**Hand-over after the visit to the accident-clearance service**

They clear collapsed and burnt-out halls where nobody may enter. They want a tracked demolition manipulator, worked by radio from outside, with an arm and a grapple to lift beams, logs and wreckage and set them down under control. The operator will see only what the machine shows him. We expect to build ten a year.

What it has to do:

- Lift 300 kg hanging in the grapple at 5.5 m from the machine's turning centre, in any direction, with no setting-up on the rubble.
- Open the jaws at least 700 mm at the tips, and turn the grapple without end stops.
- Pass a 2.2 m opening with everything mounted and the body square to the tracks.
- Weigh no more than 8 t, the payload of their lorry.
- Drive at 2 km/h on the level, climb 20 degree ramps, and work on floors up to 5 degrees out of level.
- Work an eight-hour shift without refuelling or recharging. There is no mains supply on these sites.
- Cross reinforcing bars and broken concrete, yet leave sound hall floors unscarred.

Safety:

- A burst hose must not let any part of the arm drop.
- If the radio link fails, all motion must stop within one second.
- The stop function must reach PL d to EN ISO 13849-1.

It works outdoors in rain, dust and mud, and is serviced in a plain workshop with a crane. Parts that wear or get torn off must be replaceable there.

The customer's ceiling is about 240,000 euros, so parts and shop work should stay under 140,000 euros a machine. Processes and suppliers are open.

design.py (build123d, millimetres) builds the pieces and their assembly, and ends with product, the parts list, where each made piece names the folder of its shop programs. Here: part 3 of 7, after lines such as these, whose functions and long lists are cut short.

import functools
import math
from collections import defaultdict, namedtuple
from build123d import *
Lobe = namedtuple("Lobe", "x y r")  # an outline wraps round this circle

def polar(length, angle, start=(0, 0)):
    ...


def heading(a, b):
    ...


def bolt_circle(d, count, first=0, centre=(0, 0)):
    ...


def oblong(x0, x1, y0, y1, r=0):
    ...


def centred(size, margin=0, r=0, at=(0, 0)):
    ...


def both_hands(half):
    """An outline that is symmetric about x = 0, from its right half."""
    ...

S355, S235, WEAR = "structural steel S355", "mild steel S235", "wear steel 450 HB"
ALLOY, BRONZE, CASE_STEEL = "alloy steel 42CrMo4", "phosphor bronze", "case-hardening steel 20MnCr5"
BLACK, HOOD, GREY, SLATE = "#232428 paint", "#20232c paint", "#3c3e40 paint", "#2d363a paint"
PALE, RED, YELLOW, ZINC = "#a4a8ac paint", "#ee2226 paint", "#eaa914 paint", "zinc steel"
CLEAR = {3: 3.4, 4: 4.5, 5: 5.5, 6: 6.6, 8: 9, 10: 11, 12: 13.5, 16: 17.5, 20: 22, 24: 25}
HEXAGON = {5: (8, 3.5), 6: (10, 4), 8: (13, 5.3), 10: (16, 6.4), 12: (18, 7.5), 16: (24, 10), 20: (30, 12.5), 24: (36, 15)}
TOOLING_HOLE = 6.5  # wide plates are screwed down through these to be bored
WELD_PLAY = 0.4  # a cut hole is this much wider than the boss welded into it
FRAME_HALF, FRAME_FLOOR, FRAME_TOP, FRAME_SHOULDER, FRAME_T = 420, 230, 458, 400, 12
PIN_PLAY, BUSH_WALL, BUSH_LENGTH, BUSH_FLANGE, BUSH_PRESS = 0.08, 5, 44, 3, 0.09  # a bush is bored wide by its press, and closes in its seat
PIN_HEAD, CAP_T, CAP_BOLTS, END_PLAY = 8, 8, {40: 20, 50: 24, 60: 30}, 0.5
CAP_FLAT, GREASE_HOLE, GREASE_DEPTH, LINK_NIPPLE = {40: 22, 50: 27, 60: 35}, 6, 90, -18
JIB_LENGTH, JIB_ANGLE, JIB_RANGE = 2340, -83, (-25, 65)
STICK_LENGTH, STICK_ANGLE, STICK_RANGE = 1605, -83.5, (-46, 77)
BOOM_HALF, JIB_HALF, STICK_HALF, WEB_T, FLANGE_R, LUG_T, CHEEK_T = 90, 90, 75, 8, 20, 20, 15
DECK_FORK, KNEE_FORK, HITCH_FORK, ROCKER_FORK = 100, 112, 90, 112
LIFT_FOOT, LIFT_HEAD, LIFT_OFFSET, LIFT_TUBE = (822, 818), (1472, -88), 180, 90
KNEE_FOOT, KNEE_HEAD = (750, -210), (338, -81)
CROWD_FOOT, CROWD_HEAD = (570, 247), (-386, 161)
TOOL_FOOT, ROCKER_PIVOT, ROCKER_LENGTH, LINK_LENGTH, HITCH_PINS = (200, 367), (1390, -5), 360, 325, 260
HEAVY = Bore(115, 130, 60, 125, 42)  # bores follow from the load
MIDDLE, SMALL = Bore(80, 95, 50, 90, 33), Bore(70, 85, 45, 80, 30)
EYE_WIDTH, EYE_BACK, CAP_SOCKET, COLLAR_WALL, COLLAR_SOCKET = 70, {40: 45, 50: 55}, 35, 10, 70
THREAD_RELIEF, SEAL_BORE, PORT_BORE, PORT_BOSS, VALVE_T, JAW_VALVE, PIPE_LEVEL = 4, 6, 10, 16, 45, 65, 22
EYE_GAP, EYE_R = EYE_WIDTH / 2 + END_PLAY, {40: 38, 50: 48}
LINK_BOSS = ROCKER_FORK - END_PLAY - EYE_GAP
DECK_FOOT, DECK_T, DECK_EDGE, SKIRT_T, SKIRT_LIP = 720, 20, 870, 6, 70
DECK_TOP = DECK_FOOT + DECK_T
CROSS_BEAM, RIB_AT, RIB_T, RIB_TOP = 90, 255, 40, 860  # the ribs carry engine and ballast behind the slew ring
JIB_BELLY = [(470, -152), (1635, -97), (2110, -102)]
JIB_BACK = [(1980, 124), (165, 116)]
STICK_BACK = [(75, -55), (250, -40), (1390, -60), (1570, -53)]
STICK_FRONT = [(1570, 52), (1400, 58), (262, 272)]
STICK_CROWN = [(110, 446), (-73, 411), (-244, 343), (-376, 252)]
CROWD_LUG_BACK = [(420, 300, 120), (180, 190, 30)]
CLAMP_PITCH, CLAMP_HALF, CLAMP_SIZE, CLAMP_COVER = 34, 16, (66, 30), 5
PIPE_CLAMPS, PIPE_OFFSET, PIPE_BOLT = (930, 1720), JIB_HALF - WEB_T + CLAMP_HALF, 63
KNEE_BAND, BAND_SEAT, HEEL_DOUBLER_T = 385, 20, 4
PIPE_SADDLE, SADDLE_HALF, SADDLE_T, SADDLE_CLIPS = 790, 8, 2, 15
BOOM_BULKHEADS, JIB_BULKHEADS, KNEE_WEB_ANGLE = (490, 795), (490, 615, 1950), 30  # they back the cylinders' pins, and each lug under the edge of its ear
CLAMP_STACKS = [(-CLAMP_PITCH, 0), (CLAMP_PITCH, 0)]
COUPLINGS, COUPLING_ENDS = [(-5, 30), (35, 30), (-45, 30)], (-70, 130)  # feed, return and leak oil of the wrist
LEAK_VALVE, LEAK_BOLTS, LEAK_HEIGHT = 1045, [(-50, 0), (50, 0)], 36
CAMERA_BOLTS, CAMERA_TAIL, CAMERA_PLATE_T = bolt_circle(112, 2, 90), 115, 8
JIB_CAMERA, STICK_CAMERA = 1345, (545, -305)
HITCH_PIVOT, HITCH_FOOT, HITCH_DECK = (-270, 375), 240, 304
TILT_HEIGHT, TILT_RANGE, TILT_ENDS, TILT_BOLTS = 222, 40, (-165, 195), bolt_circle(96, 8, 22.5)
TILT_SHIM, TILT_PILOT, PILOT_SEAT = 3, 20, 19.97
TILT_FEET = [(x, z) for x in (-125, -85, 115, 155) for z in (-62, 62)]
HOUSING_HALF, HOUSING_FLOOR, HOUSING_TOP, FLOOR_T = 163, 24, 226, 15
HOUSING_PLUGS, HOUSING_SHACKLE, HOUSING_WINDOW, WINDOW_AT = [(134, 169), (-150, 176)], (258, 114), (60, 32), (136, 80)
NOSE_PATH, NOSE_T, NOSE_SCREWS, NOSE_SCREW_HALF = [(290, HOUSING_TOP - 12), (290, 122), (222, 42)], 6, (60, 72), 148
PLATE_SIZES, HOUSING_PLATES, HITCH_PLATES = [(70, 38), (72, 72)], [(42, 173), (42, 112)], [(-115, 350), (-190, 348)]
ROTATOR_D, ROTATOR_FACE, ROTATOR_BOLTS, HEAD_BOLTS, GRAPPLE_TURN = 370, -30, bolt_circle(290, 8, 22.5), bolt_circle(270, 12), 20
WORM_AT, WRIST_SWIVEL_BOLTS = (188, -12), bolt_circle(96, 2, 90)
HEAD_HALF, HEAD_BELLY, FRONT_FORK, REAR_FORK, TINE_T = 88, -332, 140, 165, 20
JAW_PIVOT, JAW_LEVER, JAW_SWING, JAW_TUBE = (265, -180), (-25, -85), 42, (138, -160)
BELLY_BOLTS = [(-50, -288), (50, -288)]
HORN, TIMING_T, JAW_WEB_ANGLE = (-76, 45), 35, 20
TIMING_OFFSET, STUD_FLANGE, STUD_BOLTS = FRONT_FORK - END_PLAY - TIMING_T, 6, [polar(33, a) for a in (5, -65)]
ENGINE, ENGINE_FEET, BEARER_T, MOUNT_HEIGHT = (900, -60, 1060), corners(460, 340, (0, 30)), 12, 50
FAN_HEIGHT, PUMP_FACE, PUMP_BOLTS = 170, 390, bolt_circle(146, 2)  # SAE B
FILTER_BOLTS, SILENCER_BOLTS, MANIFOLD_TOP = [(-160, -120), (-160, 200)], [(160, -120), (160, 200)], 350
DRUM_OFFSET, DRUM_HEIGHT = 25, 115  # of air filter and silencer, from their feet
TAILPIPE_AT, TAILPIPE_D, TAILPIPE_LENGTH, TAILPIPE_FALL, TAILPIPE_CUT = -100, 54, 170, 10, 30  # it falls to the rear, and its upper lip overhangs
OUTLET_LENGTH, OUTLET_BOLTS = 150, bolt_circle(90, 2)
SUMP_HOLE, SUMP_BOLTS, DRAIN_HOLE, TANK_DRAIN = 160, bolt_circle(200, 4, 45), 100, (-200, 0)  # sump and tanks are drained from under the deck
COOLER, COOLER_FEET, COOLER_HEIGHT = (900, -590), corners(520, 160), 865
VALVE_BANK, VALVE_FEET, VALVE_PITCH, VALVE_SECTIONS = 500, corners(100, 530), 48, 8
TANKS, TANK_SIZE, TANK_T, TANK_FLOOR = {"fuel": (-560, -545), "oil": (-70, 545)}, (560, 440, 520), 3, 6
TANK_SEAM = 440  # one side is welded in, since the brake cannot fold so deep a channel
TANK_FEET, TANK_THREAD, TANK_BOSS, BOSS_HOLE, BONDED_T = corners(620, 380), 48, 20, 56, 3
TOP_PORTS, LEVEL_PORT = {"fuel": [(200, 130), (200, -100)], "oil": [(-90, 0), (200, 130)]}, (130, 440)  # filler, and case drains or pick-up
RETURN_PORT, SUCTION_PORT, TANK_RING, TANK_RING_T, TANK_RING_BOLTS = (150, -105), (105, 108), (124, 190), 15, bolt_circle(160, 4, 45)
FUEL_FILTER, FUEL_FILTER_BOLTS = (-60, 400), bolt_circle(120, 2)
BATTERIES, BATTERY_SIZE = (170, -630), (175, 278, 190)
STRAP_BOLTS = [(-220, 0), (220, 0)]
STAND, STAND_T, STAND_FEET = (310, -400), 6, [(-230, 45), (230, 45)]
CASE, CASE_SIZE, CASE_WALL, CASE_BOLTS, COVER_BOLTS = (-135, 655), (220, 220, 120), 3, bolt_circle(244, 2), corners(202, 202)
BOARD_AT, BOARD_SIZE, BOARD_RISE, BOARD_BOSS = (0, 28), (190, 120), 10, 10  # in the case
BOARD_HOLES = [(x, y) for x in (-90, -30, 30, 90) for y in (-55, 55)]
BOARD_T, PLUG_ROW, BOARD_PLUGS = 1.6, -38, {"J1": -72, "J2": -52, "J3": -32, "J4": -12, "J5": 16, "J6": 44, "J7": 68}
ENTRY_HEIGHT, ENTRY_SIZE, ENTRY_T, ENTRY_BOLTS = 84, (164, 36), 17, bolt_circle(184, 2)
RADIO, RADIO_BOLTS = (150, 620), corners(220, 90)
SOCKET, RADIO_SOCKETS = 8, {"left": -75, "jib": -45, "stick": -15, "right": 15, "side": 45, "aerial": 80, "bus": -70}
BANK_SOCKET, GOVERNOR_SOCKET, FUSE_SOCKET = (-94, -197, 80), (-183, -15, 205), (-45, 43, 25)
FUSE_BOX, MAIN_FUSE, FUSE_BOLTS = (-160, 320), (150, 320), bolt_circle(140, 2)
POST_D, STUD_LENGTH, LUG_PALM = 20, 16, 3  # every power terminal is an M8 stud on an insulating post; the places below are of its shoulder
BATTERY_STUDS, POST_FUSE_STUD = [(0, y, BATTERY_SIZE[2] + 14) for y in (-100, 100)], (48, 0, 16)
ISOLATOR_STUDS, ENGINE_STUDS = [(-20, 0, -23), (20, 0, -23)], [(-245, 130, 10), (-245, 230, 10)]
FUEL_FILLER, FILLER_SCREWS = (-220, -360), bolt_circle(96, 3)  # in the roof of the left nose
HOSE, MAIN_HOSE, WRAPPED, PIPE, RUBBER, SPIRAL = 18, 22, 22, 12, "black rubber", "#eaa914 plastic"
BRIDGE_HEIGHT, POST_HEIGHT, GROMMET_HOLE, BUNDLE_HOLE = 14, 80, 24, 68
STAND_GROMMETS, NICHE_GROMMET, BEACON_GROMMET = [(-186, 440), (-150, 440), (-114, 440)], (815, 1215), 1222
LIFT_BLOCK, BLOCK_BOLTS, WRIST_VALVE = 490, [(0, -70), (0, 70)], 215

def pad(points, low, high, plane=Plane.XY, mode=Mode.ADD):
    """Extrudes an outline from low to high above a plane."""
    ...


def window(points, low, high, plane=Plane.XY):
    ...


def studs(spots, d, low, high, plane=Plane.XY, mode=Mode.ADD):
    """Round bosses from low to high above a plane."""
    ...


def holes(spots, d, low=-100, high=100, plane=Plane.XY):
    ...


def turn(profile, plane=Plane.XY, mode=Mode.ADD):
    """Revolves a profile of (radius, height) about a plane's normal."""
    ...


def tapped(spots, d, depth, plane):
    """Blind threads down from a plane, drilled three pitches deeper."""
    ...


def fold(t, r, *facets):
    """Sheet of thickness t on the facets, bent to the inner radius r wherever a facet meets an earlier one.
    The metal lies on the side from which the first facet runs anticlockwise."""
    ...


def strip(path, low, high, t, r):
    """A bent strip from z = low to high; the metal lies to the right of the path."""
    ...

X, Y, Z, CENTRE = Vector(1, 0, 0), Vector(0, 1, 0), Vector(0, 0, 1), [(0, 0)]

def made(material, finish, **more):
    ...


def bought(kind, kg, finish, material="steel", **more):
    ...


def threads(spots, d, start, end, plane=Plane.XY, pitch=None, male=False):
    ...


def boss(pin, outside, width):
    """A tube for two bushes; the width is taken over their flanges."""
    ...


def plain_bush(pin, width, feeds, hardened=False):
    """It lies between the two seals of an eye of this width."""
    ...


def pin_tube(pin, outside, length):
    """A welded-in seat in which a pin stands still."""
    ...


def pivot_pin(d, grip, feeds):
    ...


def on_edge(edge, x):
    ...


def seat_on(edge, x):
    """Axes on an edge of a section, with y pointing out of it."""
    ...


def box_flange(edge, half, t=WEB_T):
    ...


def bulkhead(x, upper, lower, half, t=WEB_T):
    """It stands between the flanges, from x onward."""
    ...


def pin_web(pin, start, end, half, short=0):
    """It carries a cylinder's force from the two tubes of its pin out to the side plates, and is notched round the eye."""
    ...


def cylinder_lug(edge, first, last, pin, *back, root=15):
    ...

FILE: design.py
@made(S355, BLACK)
def make_jib_middle_bulkhead():
    return bulkhead(JIB_BULKHEADS[1], JIB_BACK, JIB_BELLY, JIB_HALF)


@made(S355, BLACK)
def make_jib_front_bulkhead():
    return bulkhead(JIB_BULKHEADS[2], JIB_BACK, JIB_BELLY, JIB_HALF)


@made(S355, BLACK)
def make_knee_web():
    return pin_web(50, 40, 169, JIB_HALF - WEB_T)


def knee_cheek(hand):
    """Lies on the jib's web, and is joggled out round the boom."""
    near, far = hand * JIB_HALF, hand * KNEE_FORK
    root, step = [(215, 122, near), (215, -122, near)], [(115, -98, far), (115, 122, far)]
    with BuildPart() as p:
        fold(LUG_T, 60, [*root, (240, -132, near), (240, 122, near)][::hand], [*root, *step], [*step, (90, 122, far), (90, -95, far)])
        pad([(240, -132), (330, -166, 90), (490, -150, 60), (565, -95, 25), (490, -30, 50), (330, -5, 110), (240, 122)], *sorted((near, near + hand * LUG_T)))
        pad([(90, -95), (90, 122), Lobe(0, 0, 82)], *sorted((far, far + hand * LUG_T)))
        holes([KNEE_HEAD], 80 + WELD_PLAY, -150, 150)
        holes(CENTRE, 60, -150, 150)
        holes([(65, -60), (65, 60)], TOOLING_HOLE, -150, 150)
    return p.part


@made(S355, BLACK)
def make_left_knee_cheek():
    return knee_cheek(-1)


@made(S355, BLACK)
def make_right_knee_cheek():
    return knee_cheek(1)


@made(S355, BLACK)
def make_knee_pin_tube():
    return pin_tube(50, 80, HITCH_FORK + LUG_T - EYE_GAP)


@made(S355, BLACK)
def make_nose_cheek():
    with BuildPart() as p:
        pad([Lobe(1850, -55, 28), (2230, -88, 150), Lobe(JIB_LENGTH, 0, 68), (2170, 72, 200)], 0, CHEEK_T)
        holes([(JIB_LENGTH, 0)], 100 + WELD_PLAY)
    return p.part


@made(S355, BLACK)
def make_nose_pin_tube():
    return pin_tube(60, 100, DECK_FORK + LUG_T - JIB_HALF + WEB_T)


@made(S355, BLACK)
def make_crowd_lug():
    return cylinder_lug(JIB_BACK, 180, 700, CROWD_FOOT, *CROWD_LUG_BACK)


@made(S355, BLACK)
def make_stick_web():
    with BuildPart() as p:
        pad([Lobe(0, 0, 64), *STICK_BACK, Lobe(STICK_LENGTH, 0, 52), *STICK_FRONT, (245, 315, 20), Lobe(*TOOL_FOOT, 56), *STICK_CROWN, Lobe(*CROWD_HEAD, 56)], 0, WEB_T)
        holes(CENTRE, 100 + WELD_PLAY)
        holes([CROWD_HEAD, TOOL_FOOT, ROCKER_PIVOT, (STICK_LENGTH, 0)], 80 + WELD_PLAY)
    return p.part


@made(S355, BLACK)
def make_stick_doubler():
    with BuildPart() as p:
        pad([Lobe(0, 0, 60), (290, -36), (312, 0, 15), (100, 165, 70), (-135, 75, 25)], 0, SKIRT_T)
        holes(CENTRE, 100 + WELD_PLAY)
    return p.part


@made(S355, BLACK)
def make_heel_doubler():
    with BuildPart() as p:
        pad([Lobe(*CROWD_HEAD, 52), (-345, 92, 8), (-285, 215, 60), (-345, 265, 8), (-372, 246, 8)], 0, HEEL_DOUBLER_T)
        holes([CROWD_HEAD], 80 + WELD_PLAY)
    return p.part


@made(S355, BLACK)
def make_stick_back():
    return box_flange(STICK_BACK, STICK_HALF)


LEAK_SEAT = seat_on(STICK_FRONT, LEAK_VALVE) * Rot(0, 90, 0) * Rot(-90, 0, 0)


@made(S355, BLACK)
def make_stick_front():
    with BuildPart() as p:
        add(box_flange([*STICK_FRONT, (-130, 70)], STICK_HALF))
        holes(LEAK_BOLTS, 6, -20, 20, Plane(LEAK_SEAT))
    return p.part


@made(S355, BLACK)
def make_stick_crown():
    return box_flange(STICK_CROWN, STICK_HALF)


@made(S355, BLACK)
def make_stick_boss():
    return boss(60, 100, 2 * (JIB_HALF - WEB_T - END_PLAY))


@made(S355, BLACK)
def make_stick_pin_tube():
    return pin_tube(50, 80, STICK_HALF + 5 - EYE_GAP)


@made(S355, BLACK)
def make_rocker_boss():
    return boss(50, 80, 2 * (ROCKER_FORK - END_PLAY))


@made(S355, BLACK)
def make_hitch_boss():
    return boss(50, 80, 2 * (HITCH_FORK - END_PLAY))


@made(S355, BLACK)
def make_lifting_eye():
    with BuildPart() as p:
        pad(both_hands([(70, 0), (62, 52, 22)]), -6, 6)
        window(oblong(-46, 46, 14, 38, 11), -6, 6)
    return p.part


@made(S355, BLACK)
def make_rocker():
    with BuildPart() as p:
        pad([Lobe(0, 0, 48), (ROCKER_LENGTH / 2, -8, 300), Lobe(ROCKER_LENGTH, 0, 48), (ROCKER_LENGTH / 2, 100, 380)], 0, LUG_T)
        holes([(0, 0), (ROCKER_LENGTH, 0)], 50)
    return p.part


@made(S355, BLACK)
def make_link_side():
    with BuildPart() as p:
        pad([Lobe(0, 0, 54), Lobe(LINK_LENGTH, 0, 52)], 0, FRAME_T)
        holes([(0, 0), (LINK_LENGTH, 0)], 80 + WELD_PLAY)
    return p.part


@made(S355, BLACK)
def make_link_face():
    with BuildPart() as p:
        pad(oblong(75, LINK_LENGTH - 45, -66, 66), 0, WEB_T)
    return p.part


@made(S355, BLACK)
def make_link_boss():
    with BuildPart() as p:
        add(pin_tube(50 + 2 * BUSH_WALL, 80, LINK_BOSS))
        holes([(LINK_BOSS / 2 + LINK_NIPPLE, 0)], 10, 0, 100, Plane.ZX)  # grease nipple
    return p.part


def hose_guide(spots, d, half, high, t=SKIRT_T):
    with BuildPart() as p:
        pad(both_hands([(half, 0), (half, high, 14)]), -t / 2, t / 2)
        holes(spots, d)
    return p.part


@made(S355, BLACK)
def make_bundle_guide():
    return hose_guide([(0, 42)], BUNDLE_HOLE, 42, 84)


@made(S355, BLACK)
def make_clamp_plate():
    with BuildPart() as p:
        pad(centred((2 * CLAMP_PITCH + CLAMP_SIZE[0], CLAMP_SIZE[1]), 3, 4), 0, FRAME_T)
        holes(CLAMP_STACKS, 8)
    return p.part


@bought("half of a twin clamp for two hoses of 18", 0.02, "black plastic", "PP")
def make_hose_clamp():
    with BuildPart() as p:
        pad(centred(CLAMP_SIZE), 0, CLAMP_HALF)
        holes(both_hands([(CLAMP_PITCH / 2, CLAMP_HALF)]), HOSE, plane=Plane.XZ)
        holes(CENTRE, CLEAR[8])
    return p.part


@bought("cover plate for a twin hose clamp", 0.06, ZINC)
def make_clamp_cover():
    with BuildPart() as p:
        pad(centred(CLAMP_SIZE, 0, 3), 0, CLAMP_COVER)
        holes(CENTRE, CLEAR[8])
    return p.part


@made(S355, BLACK)
def make_coupling_plate():
    return hose_guide(COUPLINGS, 22, 78, 55, FRAME_T)


@bought("flat-face quick coupling ISO 16028, size 10, bulkhead thread M22 x 1.5", 0.45, ZINC, threads=threads(CENTRE, 22, 6, -10, pitch=1.5, male=True))
def make_quick_coupling():
    tail, nose = COUPLING_ENDS
    with BuildPart() as p:
        turn([(0, tail), (10, tail), (10, -10), (11, -10), (11, 25), (16, 28), (16, 65), (12, 68), (12, nose), (0, nose)])
        for z in (FRAME_T / 2, 80):
            pad(bolt_circle(31, 6), z, z + 14)
        holes(CENTRE, 10, tail, nose)
    return p.part


@made(S355, BLACK)
def make_pipe_post():
    return hose_guide([(0, PIPE_BOLT)], 8, 20, 98, FRAME_T)


@made(S355, BLACK)
def make_jib_plug():
    with BuildPart() as p:
        studs(CENTRE, 36, 0, WEB_T)
    return p.part


BAND_UNIT, BAND_EARS = "two-piece band for a 130 cylinder barrel, with an M8 seat for a hose clamp", bolt_circle(160, 2, 90)


def half_band(ear_hole):
    r = HEAVY.tube / 2
    studs(CENTRE, 2 * r + 6, -15, 15, Plane.YZ)
    pad(centred((30, 184), 0, 6), 0, 7)
    window(centred((40, 200)), -100, 1)
    holes(CENTRE, 2 * r, plane=Plane.YZ)
    holes(BAND_EARS, ear_hole)


@bought(BAND_UNIT, 0.45, BLACK, threads=threads(CENTRE, 8, HEAVY.tube / 2 + BAND_SEAT, HEAVY.tube / 2 + 4) + threads(BAND_EARS, 8, 1, 7))
def make_barrel_band():
    r = HEAVY.tube / 2
    with BuildPart() as p:
        pad(centred(CLAMP_SIZE), r - 5, r + BAND_SEAT)
        half_band(8)
        holes(CENTRE, 8, r + 4, r + BAND_SEAT)
    return p.part


@bought(BAND_UNIT, 0.2, BLACK)
def make_barrel_strap():
    with BuildPart() as p:
        half_band(CLEAR[8])
    return p.part


@bought("pipe saddle for a 12 pipe on a 95 barrel", 0.03, BLACK)
def make_pipe_saddle():
    r = MIDDLE.tube / 2
    pipe = r + COLLAR_WALL + PORT_BOSS + PIPE_LEVEL
    with BuildPart() as p:
        pad(oblong(-SADDLE_HALF, SADDLE_HALF, r - 2, r + SADDLE_T), -SADDLE_CLIPS - 7, SADDLE_CLIPS + 7)
        pad(oblong(-SADDLE_T / 2, SADDLE_T / 2, r, pipe), -SADDLE_HALF, SADDLE_HALF)
        studs([(0, pipe)], PIPE + 3, -SADDLE_HALF, SADDLE_HALF)
        holes(CENTRE, 2 * r)
        holes([(0, pipe)], PIPE)
    return p.part


@bought("worm-drive hose clip DIN 3017, 90 to 110, band 9 x 0.7", 0.025, BLACK, flexible=True)
def make_saddle_clip():
    r, t, half = MIDDLE.tube / 2, 0.7, 4.5
    outer, inner = ([Lobe(0, 0, r + out), (SADDLE_HALF, r + SADDLE_T + out), (-SADDLE_HALF, r + SADDLE_T + out)] for out in (t, 0))
    with BuildPart() as p:
        pad(outer, -half, half)
        studs([(-r - 4, 0)], 8, -9, 9, Plane.YZ)
        pad(oblong(-7, 7, -r - 4, -r + 1), -3, 3)
        window(inner, -half, half)
    return p.part


@bought("check valve block for a leak-oil line, 10 L, with test point", 0.9, ZINC)
def make_leak_valve():
    with BuildPart() as p:
        pad(centred((124, 32), 0, 4), 0, 6)
        pad(centred((80, 32), 0, 4), 6, LEAK_HEIGHT)
        pad(bolt_circle(20, 6), LEAK_HEIGHT, LEAK_HEIGHT + 8)
        holes(LEAK_BOLTS, CLEAR[6])
    return p.part


@made(S355, BLACK)
def make_camera_plate():
    with BuildPart() as p:
        pad([(-70, -70, 12), (CAMERA_TAIL, -70), (CAMERA_TAIL, 70), (-70, 70, 12)], 0, CAMERA_PLATE_T)
        holes(CAMERA_BOLTS, 6)
    return p.part


@made(S355, BLACK)
def make_camera_stalk():
    x, y = STICK_CAMERA
    with BuildPart() as p:
        pad([on_edge(STICK_BACK, 815), on_edge(STICK_BACK, 870), (x + 70, y + 72, 30), (x, y + 72), (x, y + 104), (x + 60, y + 104, 10)], -45, LUG_T - 45)
    return p.part


@bought("pan-and-tilt camera with lamp, 24 V 12 W, IP67, M12 socket", 1.6, "#2c2e33 paint", "aluminium")
def make_camera():
    with BuildPart() as p:
        turn([(0, 0), (65, 0), (65, -6), (47, -6), (47, -95), (44, -97), (47, -99), (47, -172, 44), (0, -172)])
        studs([(0, -128)], 44, -52, 0, Plane.YZ)
        holes([(0, -128)], 32, -52, -48, Plane.YZ)  # lens
        studs([(0, -30)], 18, 0, 55, Plane.YZ)  # socket
        holes(CAMERA_BOLTS, CLEAR[6], -6, 0)
    return p.part


Pin = namedtuple("Pin", "d grip feeds", defaults=[(GREASE_DEPTH,)])  # feeds: how far under the head grease comes out
MAIN_PIN = Pin(60, 2 * (DECK_FORK + LUG_T))
KNEE_PIN = Pin(60, 2 * (KNEE_FORK + LUG_T))
LIFT_PIN = Pin(50, 2 * (LIFT_OFFSET + EYE_GAP), ())
LUG_PIN = Pin(50, 2 * (EYE_GAP + LUG_T), ())
HEEL_PIN = Pin(50, 2 * (STICK_HALF + 5), ())
HITCH_PIN = Pin(50, 2 * (HITCH_FORK + LUG_T))
ROCKER_PIN = Pin(50, 2 * (ROCKER_FORK + LUG_T))
FRONT_JAW_PIN = Pin(40, 2 * (FRONT_FORK + TINE_T), (TINE_T + TIMING_T / 2, GREASE_DEPTH))
REAR_JAW_PIN = Pin(40, 2 * (REAR_FORK + TINE_T))


@made(ALLOY, "blackened steel")
def make_main_pin():
    return pivot_pin(*MAIN_PIN)


@made(ALLOY, "blackened steel")
def make_knee_pin():
    return pivot_pin(*KNEE_PIN)


@made(ALLOY, "blackened steel")
def make_lift_pin():
    return pivot_pin(*LIFT_PIN)


@made(ALLOY, "blackened steel")
def make_lug_pin():
    return pivot_pin(*LUG_PIN)


@made(ALLOY, "blackened steel")
def make_heel_pin():
    return pivot_pin(*HEEL_PIN)


@made(ALLOY, "blackened steel")
def make_hitch_pin():
    return pivot_pin(*HITCH_PIN)


@made(ALLOY, "blackened steel")
def make_rocker_pin():
    return pivot_pin(*ROCKER_PIN)


@made(ALLOY, "blackened steel")
def make_front_jaw_pin():
    return pivot_pin(*FRONT_JAW_PIN)


@made(ALLOY, "blackened steel")
def make_rear_jaw_pin():
    return pivot_pin(*REAR_JAW_PIN)


# ---------------------------------------------------------------- wrist and grapple

UPRIGHT = Plane((0, 0, 0), x_dir=X, z_dir=Y)  # the tool's axis as z


@made(S355, BLACK)
def make_hitch_side():
    link = (HITCH_PIVOT[0] + HITCH_PINS, HITCH_PIVOT[1])
    with BuildPart() as p:
        pad([Lobe(*HITCH_PIVOT, 60), (-222, HITCH_FOOT, 20), (282, HITCH_FOOT, 10), (276, 383, 16), (10, 432, 200)], 0, LUG_T)
        holes([HITCH_PIVOT, link], 50)
        holes([(-190, 335), (160, 335)], TOOLING_HOLE)
    return p.part


@made(S355, BLACK)
def make_hitch_deck():
    with BuildPart() as p:
        pad(oblong(-160, 275, -HITCH_FORK, HITCH_FORK), 0, FLOOR_T)
        holes(TILT_FEET, CLEAR[16])
        holes([(WRIST_VALVE, y) for _, y in BLOCK_BOLTS], 10)
        holes([(45, 0)], 64)  # hoses
    return p.part


@made(S355, BLACK)
def make_hitch_front():
    with BuildPart() as p:
        pad(oblong(-HITCH_FORK, HITCH_FORK, HITCH_DECK + FLOOR_T, 378), 0, FRAME_T)
    return p.part


TILT = "helical hydraulic rotary actuator, 80 degrees, 8 kN m at 250 bar, with load-holding valve"


@bought(TILT, 34, BLACK, threads=threads(TILT_FEET, 16, HITCH_DECK - TILT_HEIGHT, 57, UPRIGHT))
def make_tilt_actuator():
    start, end = TILT_ENDS[0] + 22, TILT_ENDS[1] - 22
    with BuildPart() as p:
        studs(CENTRE, 160, start, end, Plane.YZ)
        pad(oblong(start, end, -82, 82), 50, HITCH_DECK - TILT_HEIGHT, UPRIGHT)
        holes(CENTRE, 90.1, start, end, Plane.YZ)
        holes(TILT_FEET, 16, 57, 100, UPRIGHT)
    return p.part


@bought(TILT, 18, "steel", threads=[t for x, way in zip(TILT_ENDS, (1, -1)) for t in threads(TILT_BOLTS, 16, x, x + 21 * way, Plane.YZ)])
def make_tilt_shaft():
    start, end = TILT_ENDS
    with BuildPart() as p:
        turn([(0, start), (68, start), (68, start + 21.9), (45, start + 21.9), (45, end - 21.9), (68, end - 21.9), (68, end), (0, end)], Plane.YZ)
        holes(TILT_BOLTS, 16, start, start + 21, Plane.YZ)
        holes(TILT_BOLTS, 16, end - 21, end, Plane.YZ)
        for x in (start, end - 25):
            holes(CENTRE, TILT_PILOT, x, x + 25, Plane.YZ)
    return p.part


@made(S355, SLATE)
def make_housing_side():
    with BuildPart() as p:
        pad([(-194, HOUSING_TOP, 8), (-186, 45, 20), (-150, HOUSING_FLOOR), (212, HOUSING_FLOOR), (294, 120, 20), (296, HOUSING_TOP, 12)], 0, FRAME_T)
        window(centred(HOUSING_WINDOW, 0, 10, WINDOW_AT), 0, FRAME_T)
        holes([HOUSING_SHACKLE], CLEAR[16])
    return p.part


@made(S355, SLATE)
def make_housing_floor():
    with BuildPart() as p:
        pad(oblong(TILT_ENDS[0] - FLOOR_T, TILT_ENDS[1] + TILT_SHIM + FLOOR_T, -HOUSING_HALF, HOUSING_HALF), 0, FLOOR_T)
        holes(CENTRE, 72)
        holes(ROTATOR_BOLTS, CLEAR[16])
        holes(WRIST_SWIVEL_BOLTS, 10)
    return p.part


@made(S355, SLATE)
def make_housing_end():
    foot = HOUSING_FLOOR + FLOOR_T - TILT_HEIGHT
    with BuildPart() as p:
        pad(both_hands([(HOUSING_HALF, foot), (HOUSING_HALF, 0), (97, -72, 6), (62, -54, 10), Lobe(0, 0, 68)]), 0, FLOOR_T)
        holes(TILT_BOLTS, CLEAR[16])
        holes(CENTRE, PILOT_SEAT)
        holes(both_hands([(110, -120)]), TOOLING_HOLE)
        window(oblong(-60, 60, -160, -105, 20), 0, FLOOR_T)  # hoses
    return p.part


@made(S355, "steel")
def make_tilt_shim():
    """It is cut to the gap that is left beside the actuator. The faces are bare: 16 screws hold 18 kN m by friction."""
    with BuildPart() as p:
        studs(CENTRE, 134, 0, TILT_SHIM)
        holes(TILT_BOLTS, CLEAR[16])
        holes(CENTRE, TILT_PILOT + 1)
    return p.part


@bought("dowel pin ISO 8735, 20 x 40, with extractor thread", 0.09, "steel")
def make_tilt_pilot():
    r = TILT_PILOT / 2
    with BuildPart() as p:
        turn([(0, -40), (r - 1, -40), (r + 0.01, -37), (r + 0.01, 0), (4.25, 0), (4.25, -18), (0, -18)])
    return p.part


NOSE_SEATS = [Pos(*polar(along, heading(a, b), a)) * Rot(0, 0, heading(a, b)) * Rot(-90, 0, 0) * Pos(0, hand * NOSE_SCREW_HALF)
              for along, a, b in zip(NOSE_SCREWS, NOSE_PATH, NOSE_PATH[1:]) for hand in (-1, 1)]


@made(S355, SLATE)
def make_housing_nose():
    with BuildPart() as p:
        strip(NOSE_PATH, END_PLAY - HOUSING_HALF, HOUSING_HALF - END_PLAY, NOSE_T, 14)
        window(both_hands([(105, 152, 15), (150, HOUSING_TOP)]), -300, -280, Plane.ZY)
        for seat in NOSE_SEATS:
            holes(CENTRE, CLEAR[6], -10, 10, Plane(seat))
    return p.part


@made(S355, SLATE)
def make_nose_tab():
    with BuildPart() as p:
        pad(centred((24, 2 * (HOUSING_HALF - NOSE_SCREW_HALF))), 0, WEB_T)
        holes(CENTRE, 6)
    return p.part


def type_plate(size):
    with BuildPart() as p:
        pad(centred(size, 0, 3), 0, 1)
    return p.part


@bought("self-adhesive type plate 70 x 38, anodised", 0.007, "#b9bfc6 paint", "aluminium")
def make_type_plate():
    return type_plate(PLATE_SIZES[0])


@bought("self-adhesive rating plate 72 x 72, anodised", 0.014, "#e4e6e2 paint", "aluminium")
def make_rating_plate():
    return type_plate(PLATE_SIZES[1])


@made(S355, SLATE)
def make_housing_plug():
    with BuildPart() as p:
        turn([(0, 0), (24, 0), (24, 11), (21, 14), (0, 14)])
    return p.part


@made(S355, SLATE)
def make_housing_block():
    with BuildPart() as p:
        pad(oblong(-36, 36, -15, 15, 3), 0, LUG_T)
    return p.part


def lifting_ring(high):
    """A bow that hangs from a swivel block."""
    with BuildPart() as p:
        with BuildLine(Plane.XY.offset(16)) as bow:
            Line((-26, 0), (-26, -high))
            ThreePointArc((-26, -high), (0, -high - 26), (26, -high))
            Line((26, -high), (26, 0))
        with BuildSketch(Plane((-26, 0, 16), z_dir=Y)):
            Circle(9)
        sweep(path=bow.wire())
        pad(oblong(-37, 37, -16, 16, 8), 0, 28)
        holes(CENTRE, 16.5)
    return p.part


@bought("bolt-on lifting shackle M16, 1.5 t", 0.6, ZINC)
def make_wrist_shackle():
    return lifting_ring(55)


ROTATOR = "enclosed worm slewing drive 9 inch, gearbox 61:1, self-locking, with hydraulic motor 50 cm3, 250 bar"


@bought(ROTATOR, 31, PALE, threads=threads(ROTATOR_BOLTS, 16, HOUSING_FLOOR, 2, UPRIGHT))
def make_rotator_housing():
    r = ROTATOR_D / 2
    with BuildPart() as p:
        turn([(50, HOUSING_FLOOR), (r, HOUSING_FLOOR, 6), (r, -22, 3), (50, -22)], UPRIGHT)
        studs([WORM_AT], 70, -135, 70)
        holes([WORM_AT], 44, -135, -115)
        studs([WORM_AT], 20, -128, -115)  # end of the worm
        pad(oblong(WORM_AT[0] - 40, WORM_AT[0] + 40, WORM_AT[1] - 35, WORM_AT[1] + 35, 16), 70, 190)  # motor
        turn([(0, -60), (160.1, -60), (160.1, -16), (166.1, -10), (160.1, -4), (160.1, 0.1), (0, 0.1)], UPRIGHT, Mode.SUBTRACT)
        holes(ROTATOR_BOLTS, 16, 2, 40, UPRIGHT)
    return p.part


@bought(ROTATOR, 14, "steel", threads=threads(HEAD_BOLTS, 12, ROTATOR_FACE, ROTATOR_FACE + 24, UPRIGHT))
def make_rotator_wheel():
    with BuildPart() as p:
        turn([(60, ROTATOR_FACE), (160, ROTATOR_FACE), (160, -16), (166, -10), (160, -4), (160, 0), (60, 0)], UPRIGHT)
        holes(HEAD_BOLTS, 12, ROTATOR_FACE, ROTATOR_FACE + 24, UPRIGHT)
    return p.part


WRIST_SWIVEL = "hydraulic swivel, 2 ways, 250 bar"


@bought(WRIST_SWIVEL, 2.2, ZINC)
def make_wrist_swivel_body():
    with BuildPart() as p:
        turn([(20.05, -30), (35, -30), (35, 0), (60, 0), (60, 12), (35, 12), (35, 70), (0, 70), (0, 60.1), (25.1, 60.1), (25.1, 49.9), (20.05, 49.9)])
        holes(WRIST_SWIVEL_BOLTS, CLEAR[10])
    return p.part


@bought(WRIST_SWIVEL, 1.4, ZINC)
def make_wrist_swivel_spindle():
    with BuildPart() as p:
        turn([(0, -60), (20, -60), (20, 50), (25, 50), (25, 60), (0, 60)])
        pad(oblong(-20, 20, -20, 20, 4), -125, -60)  # the square is driven by the head's flange
    return p.part


@made(S355, RED)
def make_head_flange():
    with BuildPart() as p:
        studs(CENTRE, 316, 0, FLOOR_T)
        window(oblong(-20.5, 20.5, -20.5, 20.5, 4), 0, FLOOR_T)
        holes(HEAD_BOLTS, CLEAR[12])
    return p.part


@made(S355, RED)
def make_head_side():
    with BuildPart() as p:
        pad(both_hands([(88, HEAD_BELLY, 15), (140, -255, 40), (150, -188, 22), (205, -186), Lobe(*JAW_PIVOT, 48), (185, -112, 60), (128, ROTATOR_FACE - FLOOR_T)]), 0, FRAME_T)
        holes(both_hands([JAW_PIVOT]), 70 + WELD_PLAY)
        holes([(x, -85) for x in (-60, 0, 60)], 12)
        holes(BELLY_BOLTS, CLEAR[10])
    return p.part


@made(S355, RED)
def make_head_belly():
    with BuildPart() as p:
        strip(both_hands([(HEAD_HALF, HEAD_BELLY + 64), (HEAD_HALF, HEAD_BELLY)]), -80, 80, SKIRT_T, 14)
        holes(BELLY_BOLTS, CLEAR[10], plane=Plane.ZY)
    return p.part


@made(S355, RED)
def make_front_jaw_boss():
    return boss(40, 70, 2 * (FRONT_FORK - END_PLAY))


@made(S355, RED)
def make_rear_jaw_boss():
    return boss(40, 70, 2 * (REAR_FORK - END_PLAY))


def tine(horn):
    """x outward from the jaw's pivot."""
    back = [(150, -548, 6), (226, -400, 380), (220, -190, 300), (85, -5, 200)]
    belly = [(70, -135, 110), (178, -275, 200), (176, -420, 300), (130, -538, 6)]
    with BuildPart() as p:
        pad([*back, Lobe(0, 0, 46), *[Lobe(*HORN, 42), (-72, -28, 30)] * horn, Lobe(*JAW_LEVER, 40), *belly], 0, TINE_T)
        holes([(0, 0), JAW_LEVER], 40)
        holes([(70, -70), (180, -215)], TOOLING_HOLE)
        if horn:
            holes([HORN], 40)
            holes(STUD_BOLTS, 8, plane=Plane((*HORN, 0)))
    return p.part


@made(WEAR, RED)
def make_tine():
    return tine(False)


@made(WEAR, RED)
def make_horned_tine():
    return tine(True)


def jaw_tube(fork):
    with BuildPart() as p:
        turn(oblong(17, 21, -fork, fork))
    return p.part


def jaw_blade(fork):
    with BuildPart() as p:
        pad(both_hands([(fork, -28), (fork, 95), (fork - 22, 95), (fork - 38, 28, 20)]), -5, 5)
    return p.part


@made(S355, RED)
def make_front_jaw_tube():
    return jaw_tube(FRONT_FORK)


@made(S355, RED)
def make_rear_jaw_tube():
    return jaw_tube(REAR_FORK)


@made(WEAR, BLACK)
def make_front_jaw_blade():
    return jaw_blade(FRONT_FORK)


@made(WEAR, BLACK)
def make_rear_jaw_blade():
    return jaw_blade(REAR_FORK)


@made(S355, RED)
def make_front_jaw_sleeve():
    return pin_tube(40, 60, FRONT_FORK - EYE_GAP)


@made(S355, RED)
def make_timing_sleeve():
    return pin_tube(40, 60, TIMING_OFFSET - END_PLAY - EYE_GAP)


@made(S355, RED)
def make_rear_jaw_sleeve():
    return pin_tube(40, 60, REAR_FORK - EYE_GAP)


@made(S355, RED)
def make_front_jaw_web():
    return pin_web(40, 30, 132, FRONT_FORK, TIMING_T + 3)


@made(S355, RED)
def make_rear_jaw_web():
    return pin_web(40, 30, 132, REAR_FORK)


LEVER_AT = (JAW_PIVOT[0] + JAW_LEVER[0], JAW_PIVOT[1] + JAW_LEVER[1])
HORN_AT = (-JAW_PIVOT[0] - HORN[0], JAW_PIVOT[1] + HORN[1])


@made(S355, RED)
def make_timing_link():
    length = math.dist(LEVER_AT, HORN_AT)
    with BuildPart() as p:
        pad([Lobe(0, 0, EYE_R[40] + 2), (90, -22, 80), (length - 90, -22, 80), Lobe(length, 0, EYE_R[40] + 2), (length - 90, 22, 80), (90, 22, 80)], 0, TIMING_T)
        holes([(0, 0), (length, 0)], 40 + 2 * BUSH_WALL)
        holes([(70, 0), (length - 70, 0)], TOOLING_HOLE)
    return p.part


@made(BRONZE, "bronze")
def make_timing_bush():
    return plain_bush(40, TIMING_T, ())


STUD_GRIP = REAR_FORK + TINE_T - TIMING_OFFSET


@made(ALLOY, "blackened steel")
def make_timing_stud():
    r, feed = (40 - PIN_PLAY) / 2, TIMING_T / 2 - STUD_GRIP
    with BuildPart() as p:
        turn([(0, -STUD_GRIP), (r - 1, -STUD_GRIP), (r, 2 - STUD_GRIP), (r, 0), (42, 0), (42, STUD_FLANGE - 1), (41, STUD_FLANGE), (0, STUD_FLANGE)])
        holes([(-x, y) for x, y in STUD_BOLTS], CLEAR[8], 0, STUD_FLANGE)
        tapped(CENTRE, 10, 10, Plane.XY.offset(STUD_FLANGE))
        turn([(0, 0), (4.25, 0), (4.25, feed - 4), (0, feed - 6.55)], mode=Mode.SUBTRACT)  # greaseway
        holes([(0, feed)], GREASE_HOLE, 0, 40, Plane.XZ)
    return p.part


@made(S355, RED)
def make_timing_boss():
    return pin_tube(40, 68, REAR_FORK - FRONT_FORK)


# ---------------------------------------------------------------- power unit, tanks and electrics


def terminals(shoulders, out, height):
    for at in shoulders:
        studs(CENTRE, POST_D, -height, 0, Plane(at, z_dir=out))
        studs(CENTRE, 8, 0, STUD_LENGTH, Plane(at, z_dir=out))


def stud_threads(shoulders, out=Z):
    return [thread for at in shoulders for thread in threads(CENTRE, 8, 0, STUD_LENGTH, Plane(at, z_dir=out), male=True)]


FOOT_DROP = RIB_TOP + BEARER_T + MOUNT_HEIGHT - ENGINE[2]
DIESEL = "four-cylinder diesel engine 2.4 l, 36 kW at 2600 rpm, with fan, 24 V starter, start and glow relays, 45 A alternator and CAN governor"


def socket(mouth, out, d):
    studs(CENTRE, d, -SOCKET, 0, Plane(mouth, z_dir=out))


def radio_socket(name):
    up = -1 if name == "bus" else 1
    return (RADIO_SOCKETS[name], up * (65 + SOCKET), 35), up * Y


@bought(DIESEL, 205, "#56636e paint", "cast iron", threads=threads(FILTER_BOLTS + SILENCER_BOLTS, 10, MANIFOLD_TOP, MANIFOLD_TOP - 22)
        + threads(PUMP_BOLTS, 12, PUMP_FACE, PUMP_FACE - 25, UPRIGHT) + stud_threads(ENGINE_STUDS, -X))
def make_engine():
    with BuildPart() as p:
        pad(both_hands([(105, -180, 25), (115, -70), (150, -60), (150, 90), (110, 150), (110, 370), (85, 375), (80, 440, 25)]), -290, 290, Plane.XZ)
        studs(CENTRE, 380, 290, PUMP_FACE, UPRIGHT)  # flywheel housing with the pump's coupling
        holes(CENTRE, 101.6, PUMP_FACE - 12, PUMP_FACE, UPRIGHT)
        holes(CENTRE, 22.3, PUMP_FACE - 45, PUMP_FACE, UPRIGHT)
        holes(PUMP_BOLTS, 12, PUMP_FACE - 25, PUMP_FACE, UPRIGHT)
        pad(oblong(-195, 195, -230, 230, 30), 285, MANIFOLD_TOP)  # manifolds
        studs([(-190, 150)], 125, 140, 310, Plane.XZ)  # alternator
        studs([(-190, 10)], 95, -290, -90, Plane.XZ)  # starter
        terminals(ENGINE_STUDS, -X, 45)  # its terminal and the earth stud
        pad(oblong(-175, -110, -90, 60, 6), 150, 260)  # governor
        socket(GOVERNOR_SOCKET, -X, 30)
        studs([(-100, 40)], 85, 150, 260, Plane.YZ)  # oil filter
        pad(bolt_circle(28, 6), -205, -180)  # sump valve for a screw-on hose
        pad([Lobe(0, 0, 70), Lobe(0, FAN_HEIGHT, 60), Lobe(-190, 150, 35)], 290, 325, Plane.XZ)  # belt guard
        for y in {y for _, y in ENGINE_FEET}:
            pad(oblong(-265, 265, y - 35, y + 35, 15), FOOT_DROP, FOOT_DROP + 15)
        holes(ENGINE_FEET, CLEAR[10], FOOT_DROP, FOOT_DROP + 15)
        holes(FILTER_BOLTS + SILENCER_BOLTS, 10, MANIFOLD_TOP - 22, MANIFOLD_TOP)
    return p.part


@bought(DIESEL, 1.2, "white plastic", "PA6")
def make_engine_fan():
    with BuildPart() as p:
        studs(CENTRE, 120, 0, 90)
        for k in range(7):
            pad([(40, -25), (190, -45, 12), (190, 45, 12), (40, 25)], -2, 2, Plane(Pos(0, 0, 65) * Rot(0, 0, 360 * k / 7) * Rot(28, 0, 0)))
    return p.part


@bought("rubber engine mount 75 x 50, M10 stud and thread", 0.4, "black rubber", "rubber NR",
        threads=threads(CENTRE, 10, 0, -BEARER_T, male=True) + threads(CENTRE, 10, MOUNT_HEIGHT, MOUNT_HEIGHT - 14))
def make_engine_mount():
    with BuildPart() as p:
        turn([(0, -BEARER_T), (5, -BEARER_T), (5, 0), (37.5, 0), (33, MOUNT_HEIGHT / 2, 60), (37.5, MOUNT_HEIGHT), (0, MOUNT_HEIGHT)])
        holes(CENTRE, 10, MOUNT_HEIGHT - 14, MOUNT_HEIGHT)
    return p.part


@made(S355, BLACK)
def make_engine_bearer():
    with BuildPart() as p:
        pad(oblong(-42, 42, -RIB_AT - RIB_T / 2, RIB_AT + RIB_T / 2), 0, BEARER_T)
        holes([(0, ENGINE[1] + y) for x, y in ENGINE_FEET if x > 0], 10)
    return p.part

@bought("load-sensing axial-piston pump 45 cm3, 250 bar, power regulator set to 30 kW, SAE B flange", 21, BLACK, "cast iron")
def make_pump():
    with BuildPart() as p:
        pad([Lobe(-73, 0, 16), Lobe(0, -0.1, 62), Lobe(73, 0, 16), Lobe(0, 0.1, 62)], 0, 15)
        turn([(0, -41), (11.1, -41), (11.1, -9), (50.75, -9), (50.75, 0), (56, 0), (56, 70), (0, 70)])
        pad(oblong(-58, 58, -75, 85, 22), 70, 225)
        pad(oblong(-25, 25, -120, -75, 5), 120, 220)  # regulator
        holes(PUMP_BOLTS, CLEAR[12], 0, 15)
    return p.part


def canister(bolts, offset):
    """A drum that lies along the engine on a foot."""
    (x, first), (_, last) = bolts
    pad(oblong(x - 30, x + 30, first - 18, last + 18, 10), 0, 8)
    studs([(x, (first + last) / 2)], 56, 8, 70)
    turn([(0, first + 20), (85, first + 20, 15), (85, last - 20, 15), (0, last - 20)], Plane((x + offset, 0, DRUM_HEIGHT), x_dir=X, z_dir=Y))
    holes(bolts, CLEAR[10], 0, 8)


FILTER_INLET = (FILTER_BOLTS[1][0] - DRUM_OFFSET - 125, FILTER_BOLTS[1][1] - 75, DRUM_HEIGHT)
OUTLET = Plane(Pos(SILENCER_BOLTS[0][0] + DRUM_OFFSET, TAILPIPE_AT - ENGINE[1], DRUM_HEIGHT) * Plane.YZ.location * Rot(TAILPIPE_FALL, 0, 0)).offset(OUTLET_LENGTH)
OUTLET_FLANGE = [Lobe(*OUTLET_BOLTS[1], 14), Lobe(0, -0.1, 36), Lobe(*OUTLET_BOLTS[0], 14), Lobe(0, 0.1, 36)]


@bought("dry air filter, 3 m3/min, with an inlet for hose 60", 2.5, "black plastic", "PP")
def make_air_filter():
    with BuildPart() as p:
        canister(FILTER_BOLTS, -DRUM_OFFSET)
        studs(CENTRE, 60, 0, 60, Plane(FILTER_INLET, z_dir=X))
        holes(CENTRE, 54, 0, 60, Plane(FILTER_INLET, z_dir=X))
    return p.part


@bought("exhaust silencer with spark arrester, condensate drain, outlet flange and gasket", 7, "steel", threads=threads(OUTLET_BOLTS, 8, 0, -10, OUTLET))
def make_silencer():
    with BuildPart() as p:
        canister(SILENCER_BOLTS, DRUM_OFFSET)
        studs(CENTRE, TAILPIPE_D, -100, 0, OUTLET)
        pad(OUTLET_FLANGE, -10, 0, OUTLET)
        holes(CENTRE, TAILPIPE_D - 4, -100, 0, OUTLET)
        holes(OUTLET_BOLTS, 8, -10, 0, OUTLET)
    return p.part


@made(S235, BLACK)
def make_tailpipe_flange():
    with BuildPart() as p:
        pad(OUTLET_FLANGE, 0, SKIRT_T)
        holes(CENTRE, TAILPIPE_D - 4)
        holes(OUTLET_BOLTS, CLEAR[8])
    return p.part


@made(S235, BLACK)
def make_tailpipe():
    with BuildPart() as p:
        turn(oblong(TAILPIPE_D / 2 - 2, TAILPIPE_D / 2, 0, TAILPIPE_LENGTH + TAILPIPE_D))
        split(bisect_by=Plane(Pos(0, 0, TAILPIPE_LENGTH) * Rot(TAILPIPE_CUT, 0, 0)), keep=Keep.BOTTOM)
    return p.part


@bought("combined radiator and oil cooler with fan shroud, 45 kW", 32, "aluminium", "aluminium")
def make_cooler():
    fan = [(0, ENGINE[2] + FAN_HEIGHT - DECK_TOP)]
    with BuildPart() as p:
        pad(oblong(-285, 285, -100, 100, 10), 0, 8)
        pad(oblong(-285, 285, -50, 50, 8), 8, COOLER_HEIGHT)
        for z in range(100, 780, 40):
            window(oblong(-265, 265, -50, -44), z, z + 20)
        pad(oblong(-270, 270, 50, 150, 20), 230, 760)
        holes(fan, 420, -150, -52, Plane.XZ)
        holes(COOLER_FEET, CLEAR[10], 0, 8)
    return p.part


def valve_port(section, side):
    return (35 * side, VALVE_PITCH * (section - (VALVE_SECTIONS - 1) / 2))


@bought("proportional load-sensing valve bank, 8 sections, CAN spool actuators 24 V 2.4 A, relief 250 bar, venting valve", 46, "#33373c paint", "cast iron")
def make_valve_bank():
    with BuildPart() as p:
        pad(oblong(-65, 65, -280, 280, 8), 0, 12)
        pad(oblong(-58, 58, -250, 250), 12, 100)
        for k in range(VALVE_SECTIONS):
            y = valve_port(k, 1)[1]
            pad(oblong(-62, 62, y - 23, y + 23), 12, 110)
            pad(oblong(-125, -62, y - 21, y + 21, 4), 25, 120)  # spool actuator
            studs([(y, 55)], 34, 62, 95, Plane.YZ)  # spring cap
            studs([valve_port(k, side) for side in (-1, 1)], 26, 110, 135)
        socket(BANK_SOCKET, -Y, 26)
        holes(VALVE_FEET, CLEAR[10], 0, 12)
    return p.part


@made(S355, BLACK)
def make_valve_shelf():
    with BuildPart() as p:
        pad(oblong(-75, 75, -RIB_AT - RIB_T - 5, RIB_AT + RIB_T + 5), 0, DECK_T)
        holes(VALVE_FEET, 10)
    return p.part


TANK_ARCH = both_hands([(TANK_SIZE[1] / 2, 0), (TANK_SIZE[1] / 2, TANK_SIZE[2])])


@made(S235, GREY)
def make_tank_floor():
    with BuildPart() as p:
        pad(oblong(-330, 330, -235, 235, 15), 0, TANK_FLOOR)
        holes(TANK_FEET, CLEAR[10])
        holes([TANK_DRAIN], BOSS_HOLE)
    return p.part


def tank_shell(name):
    with BuildPart() as p:
        strip([*TANK_ARCH[:3], (TANK_ARCH[3][0], TANK_SEAM)], -TANK_SIZE[0] / 2, TANK_SIZE[0] / 2, TANK_T, 6)
        holes(TOP_PORTS[name], BOSS_HOLE, 0, TANK_T, Plane.ZX.offset(TANK_SIZE[2]))
        if name == "oil":
            holes([RETURN_PORT], TANK_RING[0], 0, TANK_T, Plane.ZX.offset(TANK_SIZE[2]))
    return p.part


@made(S235, GREY)
def make_tank_shell():
    return tank_shell("oil")


@made(S235, GREY)
def make_fuel_tank_shell():
    return tank_shell("fuel")


@made(S235, GREY)
def make_tank_side():
    with BuildPart() as p:
        pad(oblong(-TANK_SIZE[0] / 2, TANK_SIZE[0] / 2, 0, TANK_SEAM), -TANK_T / 2, TANK_T / 2)
    return p.part


def tank_end(*openings):
    with BuildPart() as p:
        pad([TANK_ARCH[0], (*TANK_ARCH[1], 6), (*TANK_ARCH[2], 6), TANK_ARCH[3]], 0, TANK_T)
        for spots, d in openings:
            holes(spots, d)
    return p.part


@made(S235, GREY)
def make_tank_front():
    return tank_end()


@made(S235, GREY)
def make_tank_back():
    return tank_end(([LEVEL_PORT], BOSS_HOLE), ([SUCTION_PORT], TANK_RING[0]))


@made(S235, GREY)
def make_fuel_tank_back():
    return tank_end(([LEVEL_PORT], BOSS_HOLE))


@made(S235, "steel")
def make_tank_baffle():
    """Returning oil must go round its front end to reach the strainer."""
    with BuildPart() as p:
        pad(oblong(-400, 0, 0, 400), -TANK_T / 2, TANK_T / 2)
    return p.part


@made(S235, GREY)
def make_tank_ring():
    """With filter or strainer taken out, it is the hand hole for cleaning."""
    with BuildPart() as p:
        studs(CENTRE, TANK_RING[1], 0, TANK_RING_T)
        holes(CENTRE, TANK_RING[0] - 10)
        holes(TANK_RING_BOLTS, 10)
    return p.part


@made(S235, GREY)
def make_fuel_filter_pad():
    with BuildPart() as p:
        pad(centred((150, 40), 0, 6), 0, FRAME_T)
        holes(FUEL_FILTER_BOLTS, 8)
    return p.part


@made(S355, GREY, threads=threads(CENTRE, TANK_THREAD, TANK_BOSS, 0, pitch=2))
def make_tank_boss():
    with BuildPart() as p:
        turn([(TANK_THREAD / 2, 0), (34, 0), (34, TANK_BOSS - 1), (33, TANK_BOSS), (TANK_THREAD / 2, TANK_BOSS)])  # M48 x 2, flat-faced port ISO 9974-1
    return p.part


@bought("bonded seal M48, steel ring with a nitrile lip", 0.02, ZINC)
def make_bonded_seal():
    with BuildPart() as p:
        turn(oblong(TANK_THREAD / 2 + 0.35, 29.5, 0, BONDED_T))
    return p.part


TANK_STUD = threads(CENTRE, TANK_THREAD, 0, -16, pitch=2, male=True)


@bought("filler cap with breather, M48 x 2", 0.15, "black plastic", "PA6", threads=TANK_STUD)
def make_filler_cap():
    with BuildPart() as p:
        turn([(0, -16), (24, -16), (24, 0), (40, 0), (40, 40, 8), (0, 40)])
    return p.part


def tank_fitting(above, below=((0, -16),)):
    """A hexagon on a threaded stud, with a profile outside the tank and one inside."""
    turn([*below, (TANK_THREAD / 2, -16), (TANK_THREAD / 2, 0), *above])
    pad(bolt_circle(69, 6), 0, 12)


@bought("drain plug M48 x 2 with a valve that a screw-on hose opens, and dust cap", 0.4, ZINC, threads=TANK_STUD)
def make_drain_plug():
    with BuildPart() as p:
        tank_fitting([(17, 0), (17, 26, 3), (0, 26)])
    return p.part


@bought("domed level sight glass M48 x 2", 0.1, "aluminium", "aluminium", threads=TANK_STUD)
def make_level_glass():
    with BuildPart() as p:
        tank_fitting([(20, 0), (20, 24, 10), (0, 24)])
    return p.part


@bought("leak-oil manifold M48 x 2, three inlets, with down pipe", 0.9, ZINC, threads=TANK_STUD)
def make_drain_manifold():
    with BuildPart() as p:
        tank_fitting([(22, 0), (22, 70, 4), (0, 70)], [(0, -250), (15, -250), (15, -16)])
    return p.part


@bought("diesel pick-up and return M48 x 2, hose tails 8 and 6", 0.4, ZINC, threads=TANK_STUD)
def make_fuel_pickup():
    with BuildPart() as p:
        tank_fitting([(15, 0), (15, 50, 4), (0, 50)], [(0, -TANK_SIZE[2]), (6, -TANK_SIZE[2]), (6, -16)])
        studs([(0, 22)], 8, 0, 45, Plane.YZ)
        studs([(0, 40)], 6, 0, 45, Plane.YZ)
    return p.part


@bought("filler hose tail 50, M48 x 2", 0.3, ZINC, threads=TANK_STUD)
def make_filler_tail():
    with BuildPart() as p:
        tank_fitting([(25, 0), (25, 60), (0, 60)])
        holes(CENTRE, 40)
    return p.part


@bought("flush diesel filler for hose 50, with gasket and vented locking cap", 0.45, "black plastic", "aluminium")
def make_fuel_filler():
    with BuildPart() as p:
        turn([(0, 6), (34, 6), (34, 4), (36, 4), (36, 6), (58, 6), (58, 0), (34, 0), (34, -30), (25, -40), (25, -85), (22, -85), (22, -10), (0, -10)])
        window(centred((30, 4)), 3, 6)
        holes(FILLER_SCREWS, CLEAR[6])
    return p.part


@bought("flush louvred air intake with rain trap and gasket, for hose 60", 0.2, "black plastic", "PP")
def make_air_intake():
    with BuildPart() as p:
        turn([(0, 6), (58, 6), (58, 0), (36, 0), (36, -30), (30, -40), (30, -85), (27, -85), (27, -39), (33, -29), (33, 3), (0, 3)])
        for y, wide in ((-22, 36), (-11, 56), (0, 62), (11, 56), (22, 36)):
            window(centred((wide, 8), 0, 3, (0, y)), 3, 6)
        holes(FILLER_SCREWS, CLEAR[6])
    return p.part


@bought("diesel filter with water separator and primer, hose tails 8", 0.9, "aluminium", "aluminium")
def make_fuel_filter():
    with BuildPart() as p:
        pad(centred((144, 36), 0, 6), 0, 6)
        pad(centred((70, 36), 0, 6), 6, 90)
        turn([(0, -190), (40, -190, 15), (40, -18), (0, -18)], Plane((0, 0, 50), x_dir=X, z_dir=Y))
        studs([(50, -20), (50, 20)], 8, 0, 45, Plane.ZX)
        holes(FUEL_FILTER_BOLTS, CLEAR[8], 0, 6)
    return p.part


def tank_flange():
    studs(CENTRE, TANK_RING[1] - 4, 0, 12)
    holes(TANK_RING_BOLTS, CLEAR[10])


@bought("tank-top return filter, 10 micron, 250 l/min, with bypass and flange O-ring", 3.2, "aluminium", "aluminium")
def make_return_filter():
    with BuildPart() as p:
        tank_flange()
        turn([(0, -300), (55, -300), (55, 0), (60, 0), (60, 100, 10), (0, 100)])
    return p.part


@bought("flanged suction strainer, 200 l/min, hose tail 50 bore, with flange O-ring", 2.4, ZINC)
def make_suction_strainer():
    """Full flow runs at 1 m/s in it, and the oil stands 125 above the pump's inlet."""
    with BuildPart() as p:
        tank_flange()
        turn([(0, -220), (50, -220), (50, 0), (28, 0), (28, 70), (0, 70)])
        holes(CENTRE, 50, -215, 70)
    return p.part


@bought("lead-acid starter battery 12 V 74 Ah, L3, M8 stud terminals", 17.5, "black plastic", "PP", threads=stud_threads(BATTERY_STUDS))
def make_battery():
    x, y, z = BATTERY_SIZE
    with BuildPart() as p:
        pad(oblong(-x / 2, x / 2, -y / 2, y / 2, 6), 0, z)
        terminals(BATTERY_STUDS, Z, 14)
    return p.part


@bought("serrated flange nut M8, DIN 6923, for terminals", 0.008, ZINC, threads=threads(CENTRE, 8, 0, 8))
def make_terminal_nut():  # it is open, so that it clamps one lug or two
    with BuildPart() as p:
        turn([(0, 0), (8.5, 0), (8.5, 1.2), (6, 2.5), (0, 2.5)])
        pad(bolt_circle(HEXAGON[8][0] / math.cos(math.pi / 6), 6), 0, 8)
        holes(CENTRE, 8)
    return p.part


@bought("terminal boot for an M8 stud and cable of 25 mm2", 0.008, "red rubber", "rubber")
def make_terminal_boot():  # it grips the post, and covers stud, nut and lug; the cable leaves along x
    r, top = POST_D / 2, STUD_LENGTH + 2
    with BuildPart() as p:
        turn([(0, -5), (r + 2, -5), (r + 2, top + 2, 5), (0, top + 2)])
        pad(both_hands([(9, -1), (9, 14, 6)]), 0, 30, Plane.YZ)
        turn([(0, -5), (r - 0.2, -5), (r - 0.2, top, 3), (0, top)], mode=Mode.SUBTRACT)
        window(both_hands([(7, -1), (7, 12, 4)]), 0, 30, Plane.YZ)
    return p.part


@bought("battery terminal fuse 58 V 250 A on its insulated bar, M8 stud", 0.09, "black plastic", "copper", threads=stud_threads([POST_FUSE_STUD]))
def make_battery_fuse():  # on the plus post, so that no cable is unfused
    with BuildPart() as p:
        pad([Lobe(0, 0, 6.5), Lobe(*POST_FUSE_STUD[:2], 6.5)], 0, LUG_PALM)
        studs(CENTRE, 17, 0, LUG_PALM)
        pad(centred((30, 28), 0, 3, POST_FUSE_STUD[:2]), 0, 10)
        terminals([POST_FUSE_STUD], Z, POST_FUSE_STUD[2])
        holes(CENTRE, 8.4)
    return p.part


@made(S235, BLACK)
def make_battery_fence():
    x, y = BATTERY_SIZE[0] + 0.5, BATTERY_SIZE[1] / 2 + 0.5
    with BuildPart() as p:
        pad(oblong(-x - 12, x + 12, -y - 12, y + 12, 6), 0, WEB_T)
        window(oblong(-x, x, -y, y, 4), 0, WEB_T)
    return p.part


@made(S235, ZINC)
def make_battery_strap():
    with BuildPart() as p:
        strip(both_hands([(240, 0), (BATTERY_SIZE[0] + 15, 0), (BATTERY_SIZE[0] + 15, BATTERY_SIZE[2])]), -20, 20, TANK_T, 4)
        holes(STRAP_BOLTS, CLEAR[10], plane=UPRIGHT)
    return p.part


@made(S235, PALE)
def make_control_stand():
    """Its face is z = 0, with y up from the deck."""
    with BuildPart() as p:
        fold(STAND_T, 8, [(-280, 0, 0), (-280, 700, 0), (280, 700, 0), (280, 0, 0)], [(-280, 0, 0), (280, 0, 0), (280, 0, -80), (-280, 0, -80)])
        holes(STAND_FEET, CLEAR[10], -1, 10, UPRIGHT)
        for at, spots in ((CASE, CASE_BOLTS), (RADIO, RADIO_BOLTS), (FUSE_BOX, FUSE_BOLTS), (MAIN_FUSE, FUSE_BOLTS)):
            holes(spots, 6, -10, 1, Plane((*at, 0)))
        holes(STAND_GROMMETS, GROMMET_HOLE)
    return p.part


@bought("brass spacer M3 x 10, male-female", 0.002, "brass", "brass", threads=threads(CENTRE, 3, 0, -6, male=True) + threads(CENTRE, 3, BOARD_RISE, 3))
def make_board_spacer():
    with BuildPart() as p:
        pad(bolt_circle(6.3, 6), 0, BOARD_RISE)
        studs(CENTRE, 3, -6, 0)
        holes(CENTRE, 3, 3, BOARD_RISE)
    return p.part


@made("FR4", "green plastic")
def make_controller_board():
    x, y = BOARD_SIZE
    with BuildPart() as p:
        pad(oblong(-x / 2, x / 2, -y / 2, y / 2), 0, BOARD_T)
        holes(BOARD_HOLES, 3.2)
    return p.part


ENTRY_FACE = Plane((0, -CASE_SIZE[1] / 2, ENTRY_HEIGHT), x_dir=X, z_dir=-Y)
BOARD_FACE = Plane((*BOARD_AT, BOARD_BOSS))


@bought("die-cast enclosure 220 x 220 x 120, IP66, with wall lugs, flange opening and pressure vent", 1.6, PALE, "aluminium",
        threads=threads(BOARD_HOLES, 3, 0, -7, BOARD_FACE) + threads(COVER_BOLTS, 6, CASE_SIZE[2], CASE_SIZE[2] - 12) + threads(ENTRY_BOLTS, 6, 0, -10, ENTRY_FACE))
def make_controller_case():
    depth = CASE_SIZE[2]
    with BuildPart() as p:
        pad(centred(CASE_SIZE, 0, 8), 0, depth)
        pad([Lobe(*at, 12) for at in CASE_BOLTS], 0, 6)
        window(centred(CASE_SIZE, -CASE_WALL, 5), CASE_WALL, depth)
        studs(COVER_BOLTS, 15, 0, depth)
        studs(BOARD_HOLES, 8, -BOARD_BOSS, 0, BOARD_FACE)
        studs(ENTRY_BOLTS, 13, -13, 0, ENTRY_FACE)
        window(centred(ENTRY_SIZE, 0, 4), -CASE_WALL, 0, ENTRY_FACE)
        holes(CASE_BOLTS, CLEAR[6])
        holes(COVER_BOLTS, 6, depth - 12, depth)
        holes(BOARD_HOLES, 3, -7, 0, BOARD_FACE)
        holes(ENTRY_BOLTS, 6, -10, 0, ENTRY_FACE)
    return p.part
